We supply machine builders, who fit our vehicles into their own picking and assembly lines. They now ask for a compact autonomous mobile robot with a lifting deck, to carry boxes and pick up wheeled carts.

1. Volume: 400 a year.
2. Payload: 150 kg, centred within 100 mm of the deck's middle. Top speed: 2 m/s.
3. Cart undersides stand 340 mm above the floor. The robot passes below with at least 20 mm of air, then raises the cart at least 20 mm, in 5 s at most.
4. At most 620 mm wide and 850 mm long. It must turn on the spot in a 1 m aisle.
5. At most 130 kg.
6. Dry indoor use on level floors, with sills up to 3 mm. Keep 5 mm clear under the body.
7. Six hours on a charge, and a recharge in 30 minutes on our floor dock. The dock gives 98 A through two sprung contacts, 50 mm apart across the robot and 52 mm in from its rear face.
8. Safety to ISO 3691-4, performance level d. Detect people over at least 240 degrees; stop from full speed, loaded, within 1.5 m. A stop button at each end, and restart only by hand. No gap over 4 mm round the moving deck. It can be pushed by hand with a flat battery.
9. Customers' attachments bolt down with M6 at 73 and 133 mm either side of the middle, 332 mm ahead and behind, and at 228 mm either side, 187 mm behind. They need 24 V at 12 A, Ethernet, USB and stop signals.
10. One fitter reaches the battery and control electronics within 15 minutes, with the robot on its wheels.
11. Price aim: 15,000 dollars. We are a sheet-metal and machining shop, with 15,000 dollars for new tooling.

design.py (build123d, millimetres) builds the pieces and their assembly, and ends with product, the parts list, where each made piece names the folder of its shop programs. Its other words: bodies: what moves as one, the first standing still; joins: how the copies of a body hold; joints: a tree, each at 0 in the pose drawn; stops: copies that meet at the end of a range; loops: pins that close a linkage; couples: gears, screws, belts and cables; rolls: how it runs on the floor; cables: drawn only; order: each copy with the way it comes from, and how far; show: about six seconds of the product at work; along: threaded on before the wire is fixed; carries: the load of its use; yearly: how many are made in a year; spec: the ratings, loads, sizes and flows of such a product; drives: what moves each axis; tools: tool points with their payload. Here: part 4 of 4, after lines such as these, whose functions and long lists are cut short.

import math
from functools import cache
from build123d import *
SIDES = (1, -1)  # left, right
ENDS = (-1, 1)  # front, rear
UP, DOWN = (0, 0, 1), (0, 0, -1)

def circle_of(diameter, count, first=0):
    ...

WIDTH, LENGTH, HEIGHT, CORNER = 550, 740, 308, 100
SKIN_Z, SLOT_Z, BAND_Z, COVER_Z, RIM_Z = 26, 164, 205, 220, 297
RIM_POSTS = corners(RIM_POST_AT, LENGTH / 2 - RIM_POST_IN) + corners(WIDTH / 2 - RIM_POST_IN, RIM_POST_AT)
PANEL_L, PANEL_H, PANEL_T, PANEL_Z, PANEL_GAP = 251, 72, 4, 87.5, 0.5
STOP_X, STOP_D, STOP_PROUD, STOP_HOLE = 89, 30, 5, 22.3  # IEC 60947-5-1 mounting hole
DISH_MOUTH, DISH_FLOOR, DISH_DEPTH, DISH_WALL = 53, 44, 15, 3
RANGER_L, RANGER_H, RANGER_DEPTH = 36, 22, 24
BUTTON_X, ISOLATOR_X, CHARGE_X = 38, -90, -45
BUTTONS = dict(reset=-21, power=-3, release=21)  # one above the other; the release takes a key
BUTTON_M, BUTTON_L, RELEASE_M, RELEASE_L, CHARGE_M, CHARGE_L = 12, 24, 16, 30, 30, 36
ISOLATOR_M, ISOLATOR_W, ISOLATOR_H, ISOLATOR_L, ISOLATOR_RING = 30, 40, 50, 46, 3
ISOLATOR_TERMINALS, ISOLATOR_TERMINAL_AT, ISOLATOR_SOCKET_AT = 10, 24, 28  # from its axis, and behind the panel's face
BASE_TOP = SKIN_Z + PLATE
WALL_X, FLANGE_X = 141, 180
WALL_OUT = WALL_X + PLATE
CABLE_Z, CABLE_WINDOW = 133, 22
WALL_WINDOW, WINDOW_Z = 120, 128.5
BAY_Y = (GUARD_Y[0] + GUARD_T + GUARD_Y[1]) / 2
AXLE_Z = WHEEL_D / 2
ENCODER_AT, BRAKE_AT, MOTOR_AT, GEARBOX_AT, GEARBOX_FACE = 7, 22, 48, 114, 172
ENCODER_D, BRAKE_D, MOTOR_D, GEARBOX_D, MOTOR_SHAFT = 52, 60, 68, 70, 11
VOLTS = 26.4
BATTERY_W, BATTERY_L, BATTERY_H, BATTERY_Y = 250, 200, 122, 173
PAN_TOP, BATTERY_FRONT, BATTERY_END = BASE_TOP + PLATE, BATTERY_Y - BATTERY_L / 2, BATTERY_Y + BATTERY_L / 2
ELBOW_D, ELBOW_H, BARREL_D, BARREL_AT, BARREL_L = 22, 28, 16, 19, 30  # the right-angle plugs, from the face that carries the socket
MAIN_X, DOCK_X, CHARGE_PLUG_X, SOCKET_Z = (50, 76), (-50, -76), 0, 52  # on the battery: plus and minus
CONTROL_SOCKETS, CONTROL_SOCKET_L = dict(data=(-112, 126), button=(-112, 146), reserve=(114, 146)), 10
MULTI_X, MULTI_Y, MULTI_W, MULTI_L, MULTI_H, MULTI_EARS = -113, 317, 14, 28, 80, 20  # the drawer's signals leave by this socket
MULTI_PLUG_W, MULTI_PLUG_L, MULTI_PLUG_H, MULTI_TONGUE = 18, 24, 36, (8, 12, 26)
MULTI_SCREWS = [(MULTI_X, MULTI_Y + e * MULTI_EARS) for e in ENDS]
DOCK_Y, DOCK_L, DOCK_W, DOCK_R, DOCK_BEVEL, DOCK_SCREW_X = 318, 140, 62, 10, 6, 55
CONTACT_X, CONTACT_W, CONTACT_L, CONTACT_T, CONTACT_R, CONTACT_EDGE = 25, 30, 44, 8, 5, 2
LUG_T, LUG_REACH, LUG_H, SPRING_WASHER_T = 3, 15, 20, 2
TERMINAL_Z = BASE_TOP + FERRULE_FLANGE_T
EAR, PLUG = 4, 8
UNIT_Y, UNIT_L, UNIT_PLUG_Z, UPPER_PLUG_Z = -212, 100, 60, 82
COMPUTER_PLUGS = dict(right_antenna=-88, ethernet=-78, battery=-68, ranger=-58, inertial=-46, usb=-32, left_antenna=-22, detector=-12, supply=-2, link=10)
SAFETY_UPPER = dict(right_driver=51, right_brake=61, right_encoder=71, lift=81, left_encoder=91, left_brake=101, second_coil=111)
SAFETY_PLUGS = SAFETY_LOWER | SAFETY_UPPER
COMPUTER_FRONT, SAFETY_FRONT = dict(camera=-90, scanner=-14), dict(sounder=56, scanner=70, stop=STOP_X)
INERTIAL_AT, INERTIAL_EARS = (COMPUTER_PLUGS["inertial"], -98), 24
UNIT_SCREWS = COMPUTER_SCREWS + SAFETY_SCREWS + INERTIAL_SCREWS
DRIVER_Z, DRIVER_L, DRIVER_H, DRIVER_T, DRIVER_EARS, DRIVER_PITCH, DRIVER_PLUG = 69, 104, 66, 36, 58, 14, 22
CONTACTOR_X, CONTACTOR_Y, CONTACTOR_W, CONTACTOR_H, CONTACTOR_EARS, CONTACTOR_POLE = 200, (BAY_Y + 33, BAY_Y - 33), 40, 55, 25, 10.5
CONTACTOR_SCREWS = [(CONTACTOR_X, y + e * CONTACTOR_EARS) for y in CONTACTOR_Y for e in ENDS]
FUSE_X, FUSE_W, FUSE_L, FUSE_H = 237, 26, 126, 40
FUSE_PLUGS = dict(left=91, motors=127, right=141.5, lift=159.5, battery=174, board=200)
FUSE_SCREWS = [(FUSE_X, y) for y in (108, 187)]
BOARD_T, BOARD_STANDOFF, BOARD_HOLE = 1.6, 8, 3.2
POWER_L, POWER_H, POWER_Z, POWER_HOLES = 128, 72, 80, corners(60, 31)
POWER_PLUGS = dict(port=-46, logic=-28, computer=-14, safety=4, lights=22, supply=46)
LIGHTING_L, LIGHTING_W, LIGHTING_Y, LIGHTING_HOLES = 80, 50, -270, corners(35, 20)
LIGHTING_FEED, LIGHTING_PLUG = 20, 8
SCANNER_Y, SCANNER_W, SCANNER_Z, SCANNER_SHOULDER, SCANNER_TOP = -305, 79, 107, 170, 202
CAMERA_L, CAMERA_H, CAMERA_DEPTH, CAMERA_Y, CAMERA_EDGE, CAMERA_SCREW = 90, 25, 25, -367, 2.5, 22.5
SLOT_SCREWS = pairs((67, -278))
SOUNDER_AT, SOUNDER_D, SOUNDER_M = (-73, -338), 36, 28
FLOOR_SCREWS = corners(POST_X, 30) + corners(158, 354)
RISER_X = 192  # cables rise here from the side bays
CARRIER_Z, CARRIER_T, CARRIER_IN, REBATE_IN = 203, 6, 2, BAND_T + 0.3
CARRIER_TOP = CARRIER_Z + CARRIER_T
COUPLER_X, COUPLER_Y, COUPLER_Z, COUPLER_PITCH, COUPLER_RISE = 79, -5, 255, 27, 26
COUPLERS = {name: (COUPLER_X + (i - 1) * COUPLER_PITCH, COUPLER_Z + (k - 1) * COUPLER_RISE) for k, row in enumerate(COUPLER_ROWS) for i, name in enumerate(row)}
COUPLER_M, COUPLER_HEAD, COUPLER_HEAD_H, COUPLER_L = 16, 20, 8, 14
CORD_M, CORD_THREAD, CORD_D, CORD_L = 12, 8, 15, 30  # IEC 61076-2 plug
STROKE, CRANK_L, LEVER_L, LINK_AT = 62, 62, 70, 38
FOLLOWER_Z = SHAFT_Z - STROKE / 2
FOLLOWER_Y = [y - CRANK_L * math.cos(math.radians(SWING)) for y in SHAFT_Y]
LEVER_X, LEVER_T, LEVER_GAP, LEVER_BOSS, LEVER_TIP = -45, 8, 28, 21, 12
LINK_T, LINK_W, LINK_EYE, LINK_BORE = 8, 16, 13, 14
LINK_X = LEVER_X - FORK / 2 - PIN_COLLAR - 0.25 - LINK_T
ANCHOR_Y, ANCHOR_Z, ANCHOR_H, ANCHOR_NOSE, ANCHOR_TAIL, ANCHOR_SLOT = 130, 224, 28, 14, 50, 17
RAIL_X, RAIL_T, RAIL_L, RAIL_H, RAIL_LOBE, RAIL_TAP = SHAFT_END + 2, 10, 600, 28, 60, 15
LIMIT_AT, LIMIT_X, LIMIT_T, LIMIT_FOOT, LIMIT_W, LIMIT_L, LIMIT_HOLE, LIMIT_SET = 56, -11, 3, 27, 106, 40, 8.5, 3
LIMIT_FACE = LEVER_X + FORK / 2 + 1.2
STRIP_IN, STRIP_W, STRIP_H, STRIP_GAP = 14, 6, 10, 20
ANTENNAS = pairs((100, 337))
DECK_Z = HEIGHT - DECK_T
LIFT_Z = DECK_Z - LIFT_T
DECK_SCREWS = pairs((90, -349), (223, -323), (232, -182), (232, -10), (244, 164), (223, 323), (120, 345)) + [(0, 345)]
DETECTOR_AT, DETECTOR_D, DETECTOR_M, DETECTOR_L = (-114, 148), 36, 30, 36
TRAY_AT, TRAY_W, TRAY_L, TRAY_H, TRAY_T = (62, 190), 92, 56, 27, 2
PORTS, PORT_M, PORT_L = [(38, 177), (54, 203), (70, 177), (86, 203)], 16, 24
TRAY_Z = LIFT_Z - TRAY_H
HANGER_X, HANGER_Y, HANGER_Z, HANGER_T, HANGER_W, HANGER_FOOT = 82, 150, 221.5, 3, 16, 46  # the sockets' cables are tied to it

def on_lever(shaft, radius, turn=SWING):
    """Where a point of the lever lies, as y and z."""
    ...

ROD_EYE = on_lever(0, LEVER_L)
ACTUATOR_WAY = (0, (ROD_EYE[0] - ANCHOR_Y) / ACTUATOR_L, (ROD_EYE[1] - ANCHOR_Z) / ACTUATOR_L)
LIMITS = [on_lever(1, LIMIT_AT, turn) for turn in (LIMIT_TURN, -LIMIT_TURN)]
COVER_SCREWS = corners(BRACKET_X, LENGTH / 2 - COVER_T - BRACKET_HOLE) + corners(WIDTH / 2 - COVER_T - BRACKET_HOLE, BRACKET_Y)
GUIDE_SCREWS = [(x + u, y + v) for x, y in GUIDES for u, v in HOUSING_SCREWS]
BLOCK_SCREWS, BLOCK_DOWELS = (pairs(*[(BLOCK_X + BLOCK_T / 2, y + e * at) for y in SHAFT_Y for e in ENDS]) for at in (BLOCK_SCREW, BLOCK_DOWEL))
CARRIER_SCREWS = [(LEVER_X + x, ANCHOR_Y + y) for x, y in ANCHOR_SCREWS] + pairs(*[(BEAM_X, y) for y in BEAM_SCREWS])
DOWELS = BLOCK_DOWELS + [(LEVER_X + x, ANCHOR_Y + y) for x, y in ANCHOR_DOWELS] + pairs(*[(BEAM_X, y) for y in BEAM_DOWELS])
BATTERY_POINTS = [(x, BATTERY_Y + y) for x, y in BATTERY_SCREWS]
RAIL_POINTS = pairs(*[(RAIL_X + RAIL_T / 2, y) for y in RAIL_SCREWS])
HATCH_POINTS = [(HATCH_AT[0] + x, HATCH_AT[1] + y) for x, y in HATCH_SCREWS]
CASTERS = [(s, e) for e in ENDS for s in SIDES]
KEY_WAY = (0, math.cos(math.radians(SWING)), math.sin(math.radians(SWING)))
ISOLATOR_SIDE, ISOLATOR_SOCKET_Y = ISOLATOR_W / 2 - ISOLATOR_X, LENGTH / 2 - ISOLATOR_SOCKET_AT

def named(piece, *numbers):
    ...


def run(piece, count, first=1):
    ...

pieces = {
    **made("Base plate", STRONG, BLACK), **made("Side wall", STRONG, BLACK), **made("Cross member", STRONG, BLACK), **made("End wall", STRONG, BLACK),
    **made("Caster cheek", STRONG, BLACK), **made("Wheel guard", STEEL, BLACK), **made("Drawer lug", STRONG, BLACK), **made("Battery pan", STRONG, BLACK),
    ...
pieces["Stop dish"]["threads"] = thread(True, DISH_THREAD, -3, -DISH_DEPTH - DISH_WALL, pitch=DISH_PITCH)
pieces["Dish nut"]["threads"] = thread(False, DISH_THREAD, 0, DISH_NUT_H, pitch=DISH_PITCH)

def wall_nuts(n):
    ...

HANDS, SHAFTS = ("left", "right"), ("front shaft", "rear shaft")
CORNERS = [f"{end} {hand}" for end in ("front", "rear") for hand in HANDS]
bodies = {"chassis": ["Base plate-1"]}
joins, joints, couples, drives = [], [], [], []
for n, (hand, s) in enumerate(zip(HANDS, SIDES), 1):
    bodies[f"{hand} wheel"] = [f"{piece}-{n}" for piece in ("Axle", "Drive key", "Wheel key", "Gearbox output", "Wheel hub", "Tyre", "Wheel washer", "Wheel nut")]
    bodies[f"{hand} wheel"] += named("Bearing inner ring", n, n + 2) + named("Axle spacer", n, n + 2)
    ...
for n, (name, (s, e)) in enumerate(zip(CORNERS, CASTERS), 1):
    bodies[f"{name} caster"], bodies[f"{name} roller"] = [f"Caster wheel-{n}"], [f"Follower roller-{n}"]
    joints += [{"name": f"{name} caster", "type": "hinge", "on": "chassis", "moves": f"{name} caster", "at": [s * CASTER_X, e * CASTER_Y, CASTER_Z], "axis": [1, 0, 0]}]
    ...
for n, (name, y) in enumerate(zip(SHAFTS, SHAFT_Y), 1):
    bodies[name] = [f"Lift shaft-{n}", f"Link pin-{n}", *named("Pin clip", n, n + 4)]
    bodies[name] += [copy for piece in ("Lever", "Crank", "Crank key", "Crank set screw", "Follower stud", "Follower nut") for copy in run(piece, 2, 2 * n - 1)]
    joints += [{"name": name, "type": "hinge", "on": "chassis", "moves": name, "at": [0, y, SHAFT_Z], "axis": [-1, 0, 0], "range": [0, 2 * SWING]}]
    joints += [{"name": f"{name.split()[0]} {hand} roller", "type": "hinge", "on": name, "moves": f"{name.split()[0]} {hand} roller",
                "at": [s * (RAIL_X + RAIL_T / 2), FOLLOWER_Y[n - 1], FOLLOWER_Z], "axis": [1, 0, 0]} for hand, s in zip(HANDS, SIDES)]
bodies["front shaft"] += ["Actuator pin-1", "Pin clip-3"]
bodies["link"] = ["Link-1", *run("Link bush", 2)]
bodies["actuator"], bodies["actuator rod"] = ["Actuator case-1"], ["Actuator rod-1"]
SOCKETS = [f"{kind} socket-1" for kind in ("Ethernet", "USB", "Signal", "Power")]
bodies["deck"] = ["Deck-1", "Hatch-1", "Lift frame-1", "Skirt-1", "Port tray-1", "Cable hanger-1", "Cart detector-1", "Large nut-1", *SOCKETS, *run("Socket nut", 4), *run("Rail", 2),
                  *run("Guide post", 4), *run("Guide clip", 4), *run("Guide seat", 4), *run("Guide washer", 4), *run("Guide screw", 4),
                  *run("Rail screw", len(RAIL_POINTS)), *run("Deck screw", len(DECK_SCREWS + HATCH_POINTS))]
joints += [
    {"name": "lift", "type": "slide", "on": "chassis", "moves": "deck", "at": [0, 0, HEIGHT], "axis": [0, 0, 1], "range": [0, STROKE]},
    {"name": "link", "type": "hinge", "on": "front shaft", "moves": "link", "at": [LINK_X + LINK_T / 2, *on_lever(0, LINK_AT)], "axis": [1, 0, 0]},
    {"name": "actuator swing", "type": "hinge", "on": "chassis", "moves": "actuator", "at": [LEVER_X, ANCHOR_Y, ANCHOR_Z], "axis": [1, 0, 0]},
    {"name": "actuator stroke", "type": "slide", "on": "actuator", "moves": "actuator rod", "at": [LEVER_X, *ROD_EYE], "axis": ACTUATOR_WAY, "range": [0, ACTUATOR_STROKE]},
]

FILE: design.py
# Rated: what the 100 W motor gives at full speed through the screw. The brake is the self-locking screw
drives += [{"joint": "lift", "by": ["Actuator case-1", "Actuator rod-1"], "rated": 2000, "peak": 3000, "speed": 15, "brake": True}]
joins += [[f"Cover nut-{n}", f"Cover bracket-{n}", "press"] for n in range(1, 9)]
joins += [["Harness edging-1", "Carrier-1", "glue"], ["Floor edging-1", "Slot floor-1", "glue"]]
# Push-lock plugs grip their sockets by their contacts; their latches are not drawn
BATTERY_PLUGS = [*run("Main plug", 2), *run("Dock plug", 2), "Charge plug-1"]
joins += [[plug, "Battery-1", "press"] for plug in BATTERY_PLUGS] + [[plug, "Isolator-1", "press"] for plug in run("Main plug", 2, 3)] + [["Drawer plug-1", "Drawer socket-1", "press"]]
joins += [[f"Wall edging-{n}", f"Side wall-{2 - n % 2}", "glue"] for n in (1, 2, 3)]
joins += [[piece, "Carrier-1", "press"] for piece in run("Dowel", len(DOWELS)) + run("Block nut", len(BLOCK_SCREWS))]
joins += [["End wall-1", "Electronics pan-1", "weld"], ["End wall-2", "Battery pan-1", "weld"], ["Waist-1", "Slot floor-1", "weld"]]
joins += [[piece, "Lift frame-1", "weld"] for piece in ("Skirt-1", "Port tray-1", "Cable hanger-1")]


def put(copies, way=UP, travel=200):
    return {"put": [copies] if isinstance(copies, str) else copies, "from": list(way), "travel": travel}


def singly(copies, way=UP, travel=200):
    return [put(copy, way, travel) for copy in copies]


def group(name, first, *steps):
    return {"group": name, "steps": [{"put": [first] if isinstance(first, str) else first}, *steps]}


AHEAD, ASTERN, LEFT, RIGHT = (0, -1, 0), (0, 1, 0), (1, 0, 0), (-1, 0, 0)


def drive_steps(n, outside, inside):
    bearing = lambda k: [f"Bearing inner ring-{k}", f"Bearing outer ring-{k}"]
    return [
        group(f"axle {n}", f"Axle-{n}", put(f"Drive key-{n}", AHEAD, 30), put(bearing(n), outside), put([f"Axle spacer-{n}", f"Bearing spacer-{n}"], outside),
              put(bearing(n + 2), outside)),
        group(f"drive {n}", f"Drive mount-{n}", put(f"@axle {n}", inside), put(f"Axle spacer-{n + 2}", outside), put(f"Shaft seal-{n}", outside),
              put([f"Gearbox {part}-{n}" for part in ("case", "input", "output")], inside), put(run("Gearbox screw", 4, 4 * n - 3), outside),
              put([f"Motor stator-{n}", f"Motor rotor-{n}"], inside), put(run("Motor screw", 4, 4 * n - 3), inside), put([f"Brake-{n}", f"Brake disc-{n}"], inside),
              put(f"Encoder-{n}", inside), put(run("Brake screw", 3, 3 * n - 2), inside), put(f"Wheel key-{n}", AHEAD, 60)),
        put(f"@drive {n}", outside, 300), put(run("Mount washer", 4, 4 * n - 3), outside), put(run("Mount bolt", 4, 4 * n - 3), outside),
        group(f"wheel {n}", f"Wheel hub-{n}", {"put": [f"Tyre-{n}"], "in_place": "poured"}),  # injected over the hub
        put(f"@wheel {n}", outside), put(f"Wheel washer-{n}", outside), put(f"Wheel nut-{n}", outside),
    ]


def caster_steps(n, outside):
    return [group(f"caster {n}", [f"Caster wheel-{n}", f"Caster sleeve-{n}"], put(f"Caster eccentric-{n}", outside)), put(f"@caster {n}", DOWN),
            put(f"Caster washer-{n}", outside), put(f"Caster bolt-{n}", outside)]


def shaft_steps(n):
    steps = [put(f"Lever-{2 * n - 1}", LEFT, 300), put(f"Lever-{2 * n}", RIGHT, 300), put(f"Link pin-{n}", RIGHT), put(f"Pin clip-{n}", AHEAD, 40)]
    before = []
    for k, outside, inside in ((2 * n - 1, LEFT, RIGHT), (2 * n, RIGHT, LEFT)):
        before += [group(f"block {k}", f"Bearing block-{k}", put(f"Shaft bush-{k}", inside)),
                   group(f"crank {k}", f"Crank-{k}", put([f"Follower stud-{k}", f"Follower roller-{k}"], outside), put(f"Follower nut-{k}", inside))]
        steps += [put(f"@block {k}", outside), put(f"Crank key-{k}", KEY_WAY, 60), put(f"@crank {k}", outside), put(f"Crank set screw-{k}", KEY_WAY, 60)]
    return [*before, group(f"shaft {n}", f"Lift shaft-{n}", *steps)]


def guide_group(n):
    return group(f"guide {n}", f"Guide housing-{n}", put(f"Guide bush-{n}", DOWN), put(f"Guide bush-{n + 4}"), put(f"Guide post-{n}", DOWN), put(f"Guide clip-{n}", RIGHT, 40))


def cover_steps(n, outside, inside):
    brackets = range(4 * n - 3, 4 * n + 1)
    return [*[group(f"bracket {k}", f"Cover bracket-{k}", put(f"Cover nut-{k}")) for k in brackets],
            group(f"cover {n}", f"Lower cover-{n}", *singly([f"@bracket {k}" for k in brackets])), put(f"@cover {n}", outside, 450)]


def stop_steps(n, outside, inside):
    return [put(f"Stop dish-{n}", outside), put(f"Dish nut-{n}", inside), put([f"Stop switch-{n}", f"Stop button-{n}"], outside), put(f"Stop nut-{n}", inside)]


# Screws in tapped holes, set screws and thin nuts take medium threadlocker, which is not listed
# The guide housings float until the posts sit in the lift frame's seats; their screws go in last, through the frame's notches.
# Either drawer opens with the robot on its wheels: a spanner takes that end's four cover bolts from the side, the cover slides off, and four screws free it.
# The front one comes out 220 on its cables' slack, with computer, safety controller, scanner and all their plugs in the open; unplugged, it comes right off.
# The rear one comes out 100, with the battery's plugs in the open; without the isolator's two plugs and the drawer plug it comes right off.
# With the deck plate off, a hand reaches the plug panel: its rear plugs free the lift frame, and its front plugs the upper body.
order = [
    *[group(f"wall {n}", f"Side wall-{n}", put(wall_nuts(n)[:6], inside), put(wall_nuts(n)[6:], DOWN)) for n, inside in ((1, RIGHT), (2, LEFT))],
    {"put": ["Base plate-1"]}, *singly(["@wall 1", "@wall 2", *run("Cross member", 2), *run("Caster cheek", 4)]),
    *[put(run("Wheel guard", 2, 2 * n - 1), (s, 0, 0)) for n, (s, _) in enumerate(CASTERS, 1)], put(run("Drawer lug", 2), AHEAD), put(run("Drawer lug", 2, 3), ASTERN),
    *drive_steps(1, LEFT, RIGHT), *drive_steps(2, RIGHT, LEFT),
    *[step for n, (s, _) in enumerate(CASTERS, 1) for step in caster_steps(n, (s, 0, 0))],
    put(named("Wall edging", 1, 3), LEFT), put("Wall edging-2", RIGHT),
    put(["Wheel driver-1"], LEFT), put(["Wheel driver-2", "Lift driver-1"], RIGHT), put(run("Driver screw", 2), LEFT), put(run("Driver screw", 4, 3), RIGHT),
    put(run("Board standoff", 4), LEFT), put("Power board-1", LEFT), put(run("Board screw", 4), LEFT),
    *singly([*run("Contactor", 2), "Fuse block-1"]), put(run("Unit screw", len(CONTACTOR_SCREWS + FUSE_SCREWS), len(UNIT_SCREWS + MULTI_SCREWS) + 1)),
    group("slot", "Slot floor-1", put("Waist-1"), put(["Floor edging-1", *run("Riser edging", 2)])),
    put("@slot"), put(run("Floor screw", len(FLOOR_SCREWS))), put("Cable bridge-1"), put(run("Bridge screw", 2)), put(run("Post", 4)),
    *shaft_steps(1), *shaft_steps(2), *[guide_group(n) for n in range(1, 5)],
    group("link", "Link-1", put(run("Link bush", 2), RIGHT)),
    group("limits", "Switch bracket-1", put(run("Limit switch", 2), LEFT), put(run("Limit switch nut", 2), RIGHT), put(run("Limit switch nut", 2, 3), LEFT)),
    group("plug panel", "Plug panel-1", put([f"{name} coupler-1" for name in COUPLERS], ASTERN), put(run("Coupler nut", len(COUPLERS)), AHEAD)),
    group("rim", "Rim-1", put(run("Rim standoff", len(RIM_POSTS)), DOWN)),
    group("upper cover", "Upper cover-1", put(run("Cover rib", 4)), put(run("Foam tape", 4), DOWN)),
    group("upper body", "Carrier-1", put(run("Block nut", len(BLOCK_SCREWS)), DOWN), put(run("Dowel", len(DOWELS))),
          put([*run("Beam", 2), "Actuator anchor-1"]), put(run("Carrier screw", len(CARRIER_SCREWS)), DOWN),
          put("Harness edging-1"), put(run("Rest pad", 4)), put("@limits"), put(run("Switch bracket screw", 2)),
          put(["Actuator case-1", "Actuator rod-1"]), put("@shaft 1"), put("@shaft 2"), put(run("Block screw", len(BLOCK_SCREWS))),
          put(run("Actuator pin", 2), LEFT, 53), put(run("Pin clip", 2, 3), UP, 12), put("@link", RIGHT, 30), put(run("Pin clip", 2, 5), AHEAD, 30),
          put("@plug panel"), put(run("Plug panel screw", 2)),
          put(run("Board standoff", 4, 5)), put("Lighting board-1"), put(run("Board screw", 4, 5)), put(run("Left strip", 2) + run("Right strip", 2)),
          put(run("Antenna", 2), DOWN), put(run("Antenna nut", 2)), put("Light band-1"), put("@upper cover"), put("@rim"), put(run("Rim screw", len(RIM_POSTS)), DOWN)),
    put("@upper body"), put(run("Post washer", 4)), put(run("Post bolt", 4)),
    *singly([f"@guide {n}" for n in range(1, 5)]), *[{"put": [f"Rail-{n}"], "path": [[s * 14, 0, 0], [0, 0, 200]]} for n, s in enumerate(SIDES, 1)],
    group("lift frame", "Lift frame-1", put("Skirt-1", DOWN), put(["Port tray-1", "Cable hanger-1", *run("Guide seat", 4)], DOWN), put(SOCKETS), put(run("Socket nut", 4), DOWN, 30),
          put("Cart detector-1"), put("Large nut-1", DOWN)),
    put("@lift frame"), put(run("Rail screw", len(RAIL_POINTS))), put(run("Guide washer", 4)), put(run("Guide screw", 4)), put(run("Housing screw", len(GUIDE_SCREWS))),
    put(run("Harness plug", len(COUPLERS)), ASTERN, 20), put(run("Harness plug", len(COUPLERS), len(COUPLERS) + 1), AHEAD, 20),
    put("Deck-1"), put("Hatch-1"), put(run("Deck screw", len(DECK_SCREWS + HATCH_POINTS))),
    group("dock", "Dock block-1", put(run("Dock contact", 2), DOWN), put(run("Contact ferrule", 2)), put(run("Contact screw", 2), DOWN),
          put(run("Cable lug", 2)), put(run("Lug washer", 2)), put(run("Lug nut", 2))),
    group("rear panel", "Rear panel-1", *stop_steps(2, ASTERN, AHEAD), put(["Power button-1", "Brake release switch-1", "Reset button-1", "Charge socket-1"], ASTERN),
          put([*run("Button nut", 2), "Socket nut-5", "Large nut-2"], AHEAD)),
    group("rear drawer", "Battery pan-1", put("End wall-2", ASTERN), put("Range sensor-1", AHEAD), put(run("Range sensor screw", 2), AHEAD),
          put("@dock", DOWN), put(run("Dock screw", 2), DOWN), put("Drawer socket-1"), put(run("Unit screw", 2, len(UNIT_SCREWS) + 1)),
          put("@rear panel", ASTERN), put(run("Panel screw", 4, 5), ASTERN), put("Isolator-1", AHEAD), put("Isolator ring-1", ASTERN),
          put("Battery-1"), put(run("Pan screw", len(BATTERY_POINTS)), DOWN), put(BATTERY_PLUGS + run("Control plug", 3), ASTERN, 15),
          put(run("Main plug", 2, 3), LEFT), put("Drawer plug-1", RIGHT)),
    group("sensors", "Sensor bracket-1", put(run("Standoff nut", 2), DOWN), put("Scanner-1"), put(run("Scanner screw", 4), DOWN),
          put(["Camera-1", "Camera glass-1"], AHEAD), put(run("Camera screw", 2), ASTERN), put(run("Floor standoff", 2))),
    group("lid", "Scanner lid-1", put("Sounder-1"), put("Sounder nut-1", DOWN)),
    group("front panel", "Front panel-1", *stop_steps(1, AHEAD, ASTERN)),
    group("front drawer", "Electronics pan-1", put("End wall-1", AHEAD), *singly(["Computer-1", "Safety controller-1", "Inertial unit-1"]), put(run("Unit screw", len(UNIT_SCREWS))),
          {"put": ["@sensors"], "path": [[0, 7, 0], [0, 0, 200]]}, put(run("Sensor washer", 2)), put(run("Sensor screw", 2)),
          put("@lid"), put(run("Floor screw", len(SLOT_SCREWS), len(FLOOR_SCREWS) + 1)), put("@front panel", AHEAD), put(run("Panel screw", 4), AHEAD)),
    put("@front drawer", AHEAD, 350), put(run("Drawer screw", 4), AHEAD), put("@rear drawer", ASTERN, 350), put(run("Drawer screw", 4, 5), ASTERN),
    *cover_steps(1, AHEAD, ASTERN), *cover_steps(2, ASTERN, AHEAD), put(run("Cover screw", len(COVER_SCREWS)), DOWN),
]


def cable(d, finish, *way, on="chassis", moving=0):
    """A cable along straight runs between the points, with round bends; its first points ride on the body named, and a free span follows them."""
    way = [Vector(p) for p in way]
    runs = [(b - a).normalized() for a, b in zip(way, way[1:])]
    stations = [(0, way[0], runs[0])]
    for k, (before, after) in enumerate(zip(runs, runs[1:]), 1):
        lead = 3.1 * d * math.tan(math.radians(before.get_angle(after) / 2))
        if moving > 1 and k in (moving - 1, moving):
            stations += [(k, way[k], before if k < moving else after)]
        else:
            stations += [(k, way[k] - before * lead, before), (k, way[k] + after * lead, after)]
    stations += [(len(runs), way[-1], runs[-1])]
    kept = [b for a, b in zip([None, *stations], stations) if not a or (b[1] - a[1]).length > 2 or b is stations[-1]]
    return {"d": d, "finish": f"{finish} rubber", "through": [[on if k < moving else "chassis", list(p), list(t)] for k, p, t in kept]}


def alongside(side, *way):
    """The way of a wire that keeps its place beside this one; side is that place at the start."""
    way, side = [Vector(p) for p in way], Vector(side)
    runs = [(b - a).normalized() for a, b in zip(way, way[1:])]
    shifts = [side]
    for before, after in zip(runs, runs[1:]):
        mitre = side.dot(after) / (1 + before.dot(after))
        shifts, side = shifts + [side - before * mitre], side - (before + after) * mitre
    return [p + shift for p, shift in zip(way, shifts + [side])]


def pair(d, apart, *way, heads=((), ()), **riding):
    """Plus and minus side by side; apart is the way from one to the other at the start."""
    side = Vector(apart).normalized() * (d / 2 + 0.2)
    return [cable(d, colour, *head, *alongside(side * s, *way), **riding) for s, colour, head in zip(SIDES, ("red", "black"), heads)]


def phases(d, *way):
    """A motor's three wires, bundled; they start along y."""
    return [cable(d, "orange", *alongside((x, 0, z), *way)) for x, z in circle_of(1.2 * d, 3)]


# Wires of 25, 16, 6 and 2.5 mm2
HEAVY, MAIN, FEED, THIN = 9, 7.2, 4.6, 3.6
# Where the plugs end
UNIT_FRONT, UNIT_BACK = UNIT_Y - UNIT_L / 2 - PLUG, UNIT_Y + UNIT_L / 2 + PLUG
DRIVER_X, DRIVER_TOP, CONTACTOR_TOP = WALL_OUT + DRIVER_PLUG, DRIVER_Z + DRIVER_H / 2 + PLUG, BASE_TOP + CONTACTOR_H + PLUG
POWER_X, POWER_TOP, FUSE_TOP = WALL_OUT + BOARD_STANDOFF + BOARD_T + 3, POWER_Z + POWER_H / 2 - 4, BASE_TOP + FUSE_H + PLUG
LIGHTING_Z, PORT_Z, PANEL_FACE = CARRIER_TOP + BOARD_STANDOFF + BOARD_T + 3, TRAY_Z + TRAY_T - PORT_L, LENGTH / 2
STOP_TAIL, BUTTON_TAIL, RELEASE_TAIL, ISOLATOR_TAIL = PANEL_FACE - DISH_DEPTH - 32, PANEL_FACE - BUTTON_L, PANEL_FACE - RELEASE_L, PANEL_FACE - ISOLATOR_L
ISOLATOR_TOP, CONTROL_TAIL, MULTI_SIDE = PANEL_Z + ISOLATOR_H / 2, BATTERY_END + CONTROL_SOCKET_L + CORD_L, MULTI_X + MULTI_W / 2
RESET_Z, POWER_BUTTON_Z, RELEASE_Z = (PANEL_Z + BUTTONS[name] for name in ("reset", "power", "release"))
COUPLER_FRONT, COUPLER_BACK = COUPLER_Y - COUPLER_L - CORD_L, COUPLER_Y + COUPLER_HEAD_H + CORD_L
BRAKE_X, BRAKE_PLUG, ENCODER_X, ENCODER_PLUG = (BRAKE_AT + MOTOR_AT) / 2, -BRAKE_D / 2 - 5, (ENCODER_AT + BRAKE_AT) / 2, -ENCODER_D / 2 - 5

FIRST_IN, FIRST_OUT, SECOND_IN, SECOND_OUT = [y - e * CONTACTOR_POLE for y in CONTACTOR_Y for e in ENDS]
MOTOR_PLUG = (LEVER_X + 63, ANCHOR_Y + 39 * ACTUATOR_WAY[1], ANCHOR_Z + 39 * ACTUATOR_WAY[2])
# The layers in which cables cross the waist: two under the bridge, one on it, two above
BOTTOM, LOW, TIED, HIGH, HIGHER = 168.5, 174, 183, 188, 193
RISER_Y, FEED_X, LANE_X, HANGING_Z = -138, 205, (BATTERY_W / 2 + WALL_X) / 2, HANGER_Z + 2.2
# The front drawer's slack lies over its units; the battery's leads arch over from their plugs
SLACK_Y, SLACK_TOP, SLACK_LOW, ARCH_Z = -236, 148, 113, 148


def driver_plug(side, place, end=-1):
    """Down into one of a driver's seven plugs, counted from the axle."""
    y = end * (BAY_Y + (place - 3) * DRIVER_PITCH)
    return [(side * DRIVER_X, y, CABLE_Z), (side * DRIVER_X, y, DRIVER_TOP)]


def to_driver(side, x, y, z, place):
    foot = driver_plug(side, place)[0][1]
    return [(side * x, y, z), (side * x, foot, z), (side * x, foot, CABLE_Z), *driver_plug(side, place)]


def at_level(z, *plan):
    return [(x, y, z) for x, y in plan]


def slack(x, y):
    """Forward from y through the loop that lets the front drawer out, and back down to the plug at x."""
    z = UPPER_PLUG_Z if x in SAFETY_UPPER.values() else UNIT_PLUG_Z
    return [*at_level(SLACK_TOP, (x, y), (x, SLACK_Y)), *at_level(SLACK_LOW, (x, SLACK_Y), (x, RISER_Y)), *at_level(z, (x, RISER_Y), (x, UNIT_BACK))]


def to_unit(x, y, z):
    """Forward through the waist from y, and down to a plug of the computer or the safety controller."""
    return [*at_level(z, (x, y), (x, RISER_Y)), *slack(x, RISER_Y)]


def from_drive(x, y, z, riser, plug):
    """Forward out of the motors' bay, up at riser, and across to the safety controller."""
    return [*at_level(z, (x, y), (x, riser)), (x, riser, SLACK_TOP), *slack(SAFETY_PLUGS[plug], riser)]


def from_power_board(plug, z, x, beside=0):
    """Up into the waist, and inward as far as x."""
    y = BAY_Y + POWER_PLUGS[plug] + beside
    return [(POWER_X, y, POWER_TOP), (POWER_X, y, CABLE_Z), (RISER_X, y, CABLE_Z), (RISER_X, y, z), (x, y, z)]


def from_fuse(plug, z):
    y = FUSE_PLUGS[plug]
    return [(FUSE_X, y, FUSE_TOP), (FUSE_X, y, CABLE_Z), (FEED_X, y, CABLE_Z), (FEED_X, y, z)]


def to_lift_driver(place, z):
    y = driver_plug(-1, place, 1)[0][1]
    return [(-FEED_X, y, z), (-FEED_X, y, 150), (-DRIVER_X, y, 128), (-DRIVER_X, y, DRIVER_TOP)]


def from_battery(socket, x, y):
    """Up from a plug on the battery, and over to x, y."""
    return [(socket, BATTERY_END + BARREL_AT, SOCKET_Z + BARREL_L), *at_level(ARCH_Z, (socket, BATTERY_END + BARREL_AT), (x, y))]


def from_control(name, y):
    x, z = CONTROL_SOCKETS[name]
    return at_level(z, (x, CONTROL_TAIL), (x, y))


def from_drawer(layer, x):
    """From the drawer plug, through a slack loop beside the battery, into the waist and across to x; five cables lie one inside the other."""
    out = 4.5 * (2 - layer)
    return [*at_level(PANEL_Z - out, (-LANE_X, MULTI_Y - MULTI_PLUG_L / 2), (-LANE_X, 130 - out)), *at_level(137 + out, (-LANE_X, 130 - out), (-LANE_X, 215 - out)),
            *at_level(LOW, (-LANE_X, 215 - out), (x, 215 - out))]


def to_coupler(name, beside=(0, 0)):
    """From the rear into the plug panel."""
    x, z = (a + b for a, b in zip(COUPLERS[name], beside))
    return at_level(z, (x, COUPLER_BACK + 14), (x, COUPLER_BACK))


def from_coupler(name, y, level):
    """Forward from the plug panel, and down at y into the waist."""
    x, z = COUPLERS[name]
    return [*at_level(z, (x, COUPLER_FRONT), (x, y)), (x, y, level)]


def from_port(port, x):
    """From a socket in the deck over the hanger, to which it is tied."""
    return [(*PORTS[port], PORT_Z), *at_level(HANGING_Z, PORTS[port], (x, HANGER_Y), (x, HANGER_Y - 30))]


# Supply rails
#   Battery rail, 26.4 V, 16 mm2 behind the battery's 80 A breaker; 58 A at most for good, 138 A for two seconds: battery, isolator, first contactor.
#   Motor rail, 16 mm2, 40 A at full power, 120 A for two seconds: both contactors in series, then the fuse block. Each driver has its own feed from
#     there: the wheel drivers 20 A, 60 A peak, in 6 mm2 behind 30 A; the lift driver in 2.5 mm2 behind 10 A. The drivers limit their own inrush.
#     Each wheel motor has three wires of 6 mm2 (3.3 A/mm2, 10 at peak); the actuator's cable has 2 x 1.5 mm2 beside its signal cores.
#   Power board, 18 A in 6 mm2 behind the fuse block's 25 A, taken ahead of the contactors: 12 V 4 A to the computer, in 0.75 mm2 on the only Micro-Fit
#     plug; 26.4 V in 0.5 mm2 behind 3 A to the safety controller with scanner, coils and brakes (1.9 A), to the drivers' logic (0.7 A) and to the lighting
#     board (1 A); 12 A in 2.5 mm2 behind 15 A to the deck's power socket; it and its coupler bear 16 A.
#   Charge rail, each input fused in the battery: dock contacts, 98 A in 25 mm2; charge socket, 25 A in 6 mm2. Both are dead until its contactor closes.
#   Reserve output of the battery, 26.4 V, 3 A, live after the low-charge cut-off: the isolator's auxiliary contact, the release switch, and the safety
#     controller's second supply input (1.6 A, only while the key is held).
#   5 V and 12 V from the computer's ports: camera, range sensor, inertial unit, cart detector.
# Each wheel motor is wired to its driver; the actuator and both limit switches go to the lift driver. Each encoder has two cables, and
# each brings its own 5 V: one channel and the commutation tracks go to the driver, the other channel to the safety controller's speed monitor.
# The safety controller reads both stop buttons and the scanner on two channels. It feeds the contactor coils, the sounder, and each driver's torque-off
# input and CAN line. Each brake has one cable, and that comes from a safety output which cuts plus and minus; nothing else can open it.
# A stop drops both contactors and both brakes; computer, driver logic and encoders stay on, and only the reset button brings the motor rail back.
# The release switch is a two-channel input of the safety controller. From standstill, and while its key is held against the spring, the controller keeps
# the contactors open and opens the brakes, so that the robot can be pushed. Letting go, either stop button, the scanner, the isolator, or more than
# 0.3 m/s closes them again.
# The light signal runs on a third wire, across the power board, to the lighting board, which switches the four strips.
# All rails are extra-low voltage and float from the frame, so nothing needs a protective earth. No cable enters a wheel's bay.
# Apart from the wires named by their size, each cable holds all cores of its circuit. The ties that hold them are not drawn
cables = [
    # Battery to isolator; on from its plugs through a slack loop beside the battery to the contactors and the fuse block
    *[cable(MAIN, colour, *from_battery(socket, x, PANEL_FACE - ISOLATOR_TERMINAL_AT), (x, PANEL_FACE - ISOLATOR_TERMINAL_AT, ISOLATOR_TOP))
      for socket, x, colour in zip(MAIN_X, (e * ISOLATOR_TERMINALS - ISOLATOR_X for e in ENDS), ("red", "black"))],
    *pair(MAIN, UP, *at_level(PANEL_Z, (LANE_X, 282), (LANE_X, 240)), *at_level(74, (LANE_X, 170), (LANE_X, 84)),
          *at_level(WINDOW_Z, (LANE_X, 84), (LANE_X, 177), (CONTACTOR_X - 2, FIRST_IN)), (CONTACTOR_X - 2, FIRST_IN, CONTACTOR_TOP),
          heads=[[(ISOLATOR_SIDE + BARREL_AT, ISOLATOR_SOCKET_Y - BARREL_L - y, PANEL_Z + s * ISOLATOR_H / 4) for y in (0, 7)] for s in SIDES]),
    *pair(MAIN, LEFT, *[(CONTACTOR_X + 4, y, z) for y, z in ((FIRST_OUT, CONTACTOR_TOP), (FIRST_OUT, 117), (SECOND_IN, 117), (SECOND_IN, CONTACTOR_TOP))]),
    *pair(MAIN, (FUSE_PLUGS["motors"] - SECOND_OUT, CONTACTOR_X - 2 - FUSE_X, 0), (CONTACTOR_X - 2, SECOND_OUT, CONTACTOR_TOP),
          *at_level(117, (CONTACTOR_X - 2, SECOND_OUT), (FUSE_X, FUSE_PLUGS["motors"])), (FUSE_X, FUSE_PLUGS["motors"], FUSE_TOP)),
    # First contactor's input to the fuse block, and on to the power board
    *pair(FEED, (FIRST_IN - FUSE_PLUGS["battery"], FUSE_X - CONTACTOR_X - 12, 0), (CONTACTOR_X + 12, FIRST_IN, CONTACTOR_TOP),
          *at_level(111, (CONTACTOR_X + 12, FIRST_IN), (FUSE_X, FUSE_PLUGS["battery"])), (FUSE_X, FUSE_PLUGS["battery"], FUSE_TOP)),
    *pair(FEED, ASTERN, (FUSE_X, FUSE_PLUGS["board"], FUSE_TOP), *at_level(146, (FUSE_X, FUSE_PLUGS["board"]), (POWER_X, BAY_Y + POWER_PLUGS["supply"])),
          (POWER_X, BAY_Y + POWER_PLUGS["supply"], POWER_TOP)),
    # The drivers' feeds pass the wheels above the slot floor
    *[wire for s, hand, z, x, y in zip(SIDES, HANDS, (LOW, BOTTOM), (174, 140), (-30, 50)) for wire in
      pair(FEED, ASTERN, *from_fuse(hand, z), *at_level(z, (x, FUSE_PLUGS[hand]), (x, y), (s * 126, y), (s * 126, -BAY_Y)), (s * 126, -BAY_Y, CABLE_Z), *driver_plug(s, 3))],
    *pair(THIN, ASTERN, *from_fuse("lift", HIGH), *to_lift_driver(4, HIGH)),
    # The drivers' logic supply: one lead to the lift driver, one to the left driver and on, over the drawer's slack, to the right
    cable(4, "red", *from_power_board("logic", HIGH, 140, 3), *at_level(HIGH, (140, 40), (-105, 40)), *to_lift_driver(3, HIGH)),
    cable(4, "red", *from_power_board("logic", HIGH, 146, -1.2), *at_level(HIGH, (146, 10), (134, -40), (134, driver_plug(1, 2)[0][1])),
          (134, driver_plug(1, 2)[0][1], CABLE_Z), *driver_plug(1, 2)),
    cable(4, "red", *reversed(driver_plug(-1, 5)), *[(x, driver_plug(1, 5)[0][1], z) for x, z in ((-138, CABLE_Z), (-122, 157), (122, 157), (138, CABLE_Z))], *driver_plug(1, 5)),
    # Within the rear drawer, from the battery: dock contacts, charge socket, power button, data, and the reserve through the isolator to the release switch
    *[cable(HEAVY, colour, *from_battery(socket, s * CONTACT_X, DOCK_Y + LUG_REACH), (s * CONTACT_X, DOCK_Y + LUG_REACH, TERMINAL_Z + LUG_H))
      for socket, s, colour in zip(DOCK_X, SIDES, ("red", "black"))],
    *pair(FEED, (1, 2, 0), *from_battery(CHARGE_PLUG_X, -CHARGE_X, 318), *at_level(PANEL_Z, (-CHARGE_X, 318), (-CHARGE_X, PANEL_FACE - CHARGE_L))),
    cable(3, "grey", *from_control("button", 333), (-62, 333, 128), *at_level(POWER_BUTTON_Z, (-62, 333), (-BUTTON_X, 333), (-BUTTON_X, BUTTON_TAIL))),
    cable(4, "grey", *from_control("data", 346), (MULTI_X, 346, 100), (MULTI_X, MULTI_Y + MULTI_L / 2, 100)),
    cable(4, "red", *from_control("reserve", 356), (106, 356, 122), (106, 356, ISOLATOR_TOP)),
    cable(4, "red", *at_level(PANEL_Z + 8, (-ISOLATOR_X, ISOLATOR_TAIL), (-ISOLATOR_X, 309)), *at_level(RELEASE_Z, (3 - BUTTON_X, 309), (3 - BUTTON_X, RELEASE_TAIL))),
    # To the drawer socket: release switch, range sensor, rear stop, reset button
    cable(4, "yellow", *at_level(RELEASE_Z, (-3 - BUTTON_X, RELEASE_TAIL), (-3 - BUTTON_X, 325), (MULTI_SIDE, 325))),
    cable(4, "grey", *at_level(PANEL_Z, (0, PANEL_FACE - RANGER_DEPTH - 1), (0, 319)), *at_level(PANEL_Z + 8, (-30, 319), (MULTI_SIDE, 319))),
    cable(4, "yellow", *at_level(PANEL_Z, (-STOP_X, STOP_TAIL), (-STOP_X, 310), (MULTI_SIDE, 310))),
    cable(3, "yellow", *at_level(RESET_Z, (-BUTTON_X, BUTTON_TAIL), (-BUTTON_X, 325), (MULTI_SIDE, 325))),
    # And on from the drawer plug
    *[cable(d, colour, *from_drawer(layer, x), *to_unit(x, 0, LOW)) for layer, (d, colour, x) in
      enumerate([(4, "grey", COMPUTER_PLUGS[plug]) for plug in ("battery", "ranger")] + [(4, "yellow", SAFETY_PLUGS[plug]) for plug in ("release", "rear_stop", "reset")])],
    # Motors and encoders to their drivers; the brakes and each encoder's second channel to the safety controller
    *[wire for s in SIDES for wire in phases(FEED, *to_driver(s, (MOTOR_AT + GEARBOX_AT) / 2, -MOTOR_D / 2 - 4, AXLE_Z, 0))],
    *[cable(4, "green", *to_driver(s, ENCODER_X, ENCODER_PLUG, AXLE_Z - 4, 1)) for s in SIDES],
    *[cable(4, "black", *from_drive(s * BRAKE_X, BRAKE_PLUG, AXLE_Z, riser, f"{hand}_brake")) for s, hand, riser in zip(SIDES, HANDS, (-78, -96))],
    *[cable(4, "green", *from_drive(s * ENCODER_X, ENCODER_PLUG, AXLE_Z + 4, riser, f"{hand}_encoder")) for s, hand, riser in zip(SIDES, HANDS, (-84, -90))],
    # Drivers and contactor coils to the safety controller
    *[cable(5, "yellow", *reversed(driver_plug(s, place)), (x, y, CABLE_Z), *slack(x, y - 35))
      for s, place, x in zip(SIDES, (4, 2), (SAFETY_PLUGS[f"{hand}_driver"] for hand in HANDS)) for _, y, _ in driver_plug(s, place)[:1]],
    cable(4, "yellow", *reversed(to_lift_driver(2, HIGH)), *at_level(HIGH, (-110, 30), (SAFETY_PLUGS["lift"], 30), (SAFETY_PLUGS["lift"], 5)), *to_unit(SAFETY_PLUGS["lift"], -30, LOW)),
    *[cable(3, "yellow", (RISER_X, y, CONTACTOR_TOP), *at_level(LOW, (RISER_X, y), (x, y), (x, turn)), *to_unit(SAFETY_PLUGS[plug], turn, LOW))
      for y, x, turn, plug in zip(CONTACTOR_Y, (154, 166), (-8, -20), ("first_coil", "second_coil"))],
    # Power board to computer and safety controller
    cable(5, "white", *from_power_board("computer", BOTTOM + 1, 148), *at_level(BOTTOM + 1, (148, 42), (COMPUTER_PLUGS["supply"], 42), (COMPUTER_PLUGS["supply"], -110)),
          *slack(COMPUTER_PLUGS["supply"], -150)),
    cable(4, "red", *from_power_board("safety", LOW, 160), (160, -14, LOW), *to_unit(SAFETY_PLUGS["supply"], -14, LOW)),
    # Within the front drawer: link between the two units, inertial unit, camera, scanner, sounder, and the front stop, with slack to take its panel off
    cable(4, "blue", *at_level(UNIT_PLUG_Z, (COMPUTER_PLUGS["link"], UNIT_BACK), (COMPUTER_PLUGS["link"], RISER_Y), (SAFETY_PLUGS["link"], RISER_Y), (SAFETY_PLUGS["link"], UNIT_BACK))),
    cable(4, "grey", (INERTIAL_AT[0], INERTIAL_AT[1] - 15 - PLUG, UNIT_PLUG_Z), (INERTIAL_AT[0], UNIT_BACK, UNIT_PLUG_Z)),
    cable(4, "grey", (-CAMERA_L / 2, CAMERA_Y + 15, PANEL_Z), (COMPUTER_FRONT["camera"], CAMERA_Y + 15, PANEL_Z), (COMPUTER_FRONT["camera"], -300, UNIT_PLUG_Z), (COMPUTER_FRONT["camera"], UNIT_FRONT, UNIT_PLUG_Z)),
    *[cable(4, colour, (s * 14, SCANNER_Y + SCANNER_W / 2 + PLUG, SCANNER_Z + 18), (s * 14, -243, SCANNER_Z + 18), (s * 14, -243, 99), (s * 14, -296, 94), (x, -296, UNIT_PLUG_Z), (x, UNIT_FRONT, UNIT_PLUG_Z))
      for s, x, colour in ((1, SAFETY_FRONT["scanner"], "yellow"), (-1, COMPUTER_FRONT["scanner"], "blue"))],
    cable(3, "black", (*SOUNDER_AT, SLOT_Z - 24), (*SOUNDER_AT, 112), (-60, -305, 70), (SAFETY_FRONT["sounder"], -305, UNIT_PLUG_Z), (SAFETY_FRONT["sounder"], UNIT_FRONT, UNIT_PLUG_Z)),
    cable(4, "yellow", *at_level(PANEL_Z, (STOP_X, -STOP_TAIL), (STOP_X, -308)), *at_level(SLACK_TOP, (STOP_X, -308), (STOP_X + 28, -300)),
          *at_level(UNIT_PLUG_Z, (STOP_X + 28, -300), (STOP_X, -300), (STOP_X, UNIT_FRONT))),
    # The lower harness, from the plug panel: to the lift driver, the power board, the safety controller and the computer
    cable(7, "orange", *from_coupler("Lift", -72, 185), *at_level(185, (-60, -72), (-150, 0)), *to_lift_driver(0, 185)),
    cable(4, "red", *from_coupler("Lights", -64, HIGHER), (165, 0, HIGHER), *reversed(from_power_board("lights", HIGHER, 165))),
    *pair(THIN, LEFT, *from_coupler("Power", -81, TIED), (135, -5, TIED), *reversed(from_power_board("port", TIED, 135))),
    cable(4, "yellow", *from_coupler("Signal", -92, LOW), *to_unit(SAFETY_PLUGS["port"], -112, LOW)),
    *[cable(d, colour, *from_coupler(name, drop, TIED), *at_level(TIED, turn, (COMPUTER_PLUGS[plug], y)), *slack(COMPUTER_PLUGS[plug], y)) for d, colour, name, drop, turn, plug, y in (
        (4, "blue", "Ethernet", -82, (20, -92), "ethernet", -108), (3, "black", "Right antenna", -62, (60, -101), "right_antenna", -117), (4, "grey", "USB", -92, (62, -110), "usb", -122),
        (3, "black", "Left antenna", -81, (85, -112), "left_antenna", -129), (4, "grey", "Detector", -92, (92, -120), "detector", -136))],
    # Upper body, to the plug panel: actuator and limit switches in one plug, antennas, lighting board
    cable(7, "orange", MOTOR_PLUG, (COUPLERS["Lift"][0], *MOTOR_PLUG[1:]), *to_coupler("Lift", beside=(0, -2.5)), on="actuator", moving=1),
    *[cable(3, "black", (LIMIT_FACE + LIMIT_L, y, z), *at_level(z, (x, y), (x, 85)), *to_coupler("Lift", beside=(2 * e, 3.5))) for (y, z), x, e in zip(reversed(LIMITS), (28, 32), ENDS)],
    cable(3, "black", (*ANTENNAS[0], CARRIER_Z + 13), *at_level(229, ANTENNAS[0], (132, 270), (132, 80)), *to_coupler("Left antenna")),
    cable(3, "black", (*ANTENNAS[1], CARRIER_Z + 13), (*ANTENNAS[1], 229), *at_level(214, (-60, 320), (COUPLER_X, 320), (COUPLER_X, 90)), *to_coupler("Right antenna")),
    cable(4, "red", *at_level(LIGHTING_Z, (LIGHTING_FEED, LIGHTING_Y + LIGHTING_W / 2 - 4), (LIGHTING_FEED, -215)),
          *at_level(COUPLERS["Lights"][1], (132, -215), (132, COUPLER_BACK + 14)), *to_coupler("Lights")),
    # Deck, to the plug panel: the four sockets and the cart detector. Their free spans swing through the stroke, and are longest as drawn
    *[cable(4, colour, *from_port(port, x), *to_coupler(name), on="deck", moving=4) for port, (x, name, colour) in
      enumerate(((42, "Signal", "yellow"), (52, "Ethernet", "blue"), (62, "USB", "grey")))],
    *pair(THIN, LEFT, *from_port(3, 74), *to_coupler("Power"), on="deck", moving=4),
    cable(4, "grey", (*DETECTOR_AT, DECK_Z - DETECTOR_L), *at_level(251, DETECTOR_AT, (-86, 139)), *at_level(LIFT_Z - 3, (-86, 139), (HANGER_X + 2, 139)),
          *at_level(HANGING_Z + 10, (HANGER_X + 2, 139), (HANGER_X + 2, HANGER_Y - 30)), *to_coupler("Detector"), on="deck", moving=7),
    # Lighting board to the front strips, and these to the rear ones
    *[cable(3, "black", (s * LIGHTING_PLUG, LIGHTING_Y - LIGHTING_W / 2 + 4, LIGHTING_Z), (s * LIGHTING_PLUG, -320, LIGHTING_Z),
            *[(s * x, STRIP_IN + STRIP_W / 2 - LENGTH / 2, CARRIER_TOP + 6) for x in (LIGHTING_PLUG, STRIP_GAP)]) for s in SIDES],
    *[cable(3, "black", *[(s * (WIDTH / 2 - STRIP_IN - STRIP_W / 2), e * STRIP_GAP, CARRIER_TOP + 6) for e in ENDS]) for s in SIDES],
]

product = {
    "name": "Autonomous mobile robot with lift deck",
    "yearly": 400,
    "pieces": pieces,
    "bodies": bodies,
    "joins": joins,
    "joints": joints,
    "couples": couples,
    "loops": [
        *[{"between": ["deck", f"{name} roller"], "type": "slot", "at": [s * (RAIL_X + RAIL_T / 2), FOLLOWER_Y[e > 0], FOLLOWER_Z], "axis": [1, 0, 0], "along": [0, 1, 0]}
          for name, (s, e) in zip(CORNERS, CASTERS)],
        {"between": ["link", "rear shaft"], "at": [LINK_X + LINK_T / 2, *on_lever(1, LINK_AT)], "axis": [1, 0, 0]},
        {"between": ["actuator rod", "front shaft"], "at": [LEVER_X, *ROD_EYE], "axis": [1, 0, 0]},
    ],
    "stops": [{"joint": "lift", "at": 0, "between": ["Rail-1", "Rest pad-1"]}, {"joint": "lift", "at": STROKE, "between": ["Guide post-1", "Guide housing-1"]}],
    "drives": drives,
    "rolls": {"along": [0, -1, 0], "wheels": [[f"{hand} wheel", f"Tyre-{n}"] for n, hand in enumerate(HANDS, 1)] + [[f"{name} caster", f"Caster wheel-{n}"] for n, name in enumerate(CORNERS, 1)]},
    "tools": [{"on": "Deck-1", "at": [0, 0, HEIGHT], "payload_kg": 150}],
    "carries": [{"on": ["Deck-1"], "newtons": 1470}],
    "cables": cables,
    "order": order,
    "show": [{"light": True, "seconds": 0.5}, {"move": {"roll": 600}, "seconds": 1.5}, {"move": {"lift": STROKE}, "seconds": 1.5},
             {"move": {"roll": 0}, "seconds": 1.5}, {"move": {"lift": 0}, "seconds": 1.5}],
    "spec": {"size": [LENGTH + 2 * STOP_PROUD, WIDTH, HEIGHT], "grams": 117000, "volts": VOLTS, "watts": 123, "run_hours": 6, "ip": 20,  # watts: the mean over a charge
             "work": [{"drive": "actuator stroke", "by": "motor", "out": "lift", "travel": STROKE, "newtons": 1470, "rated": 3000}]},
}
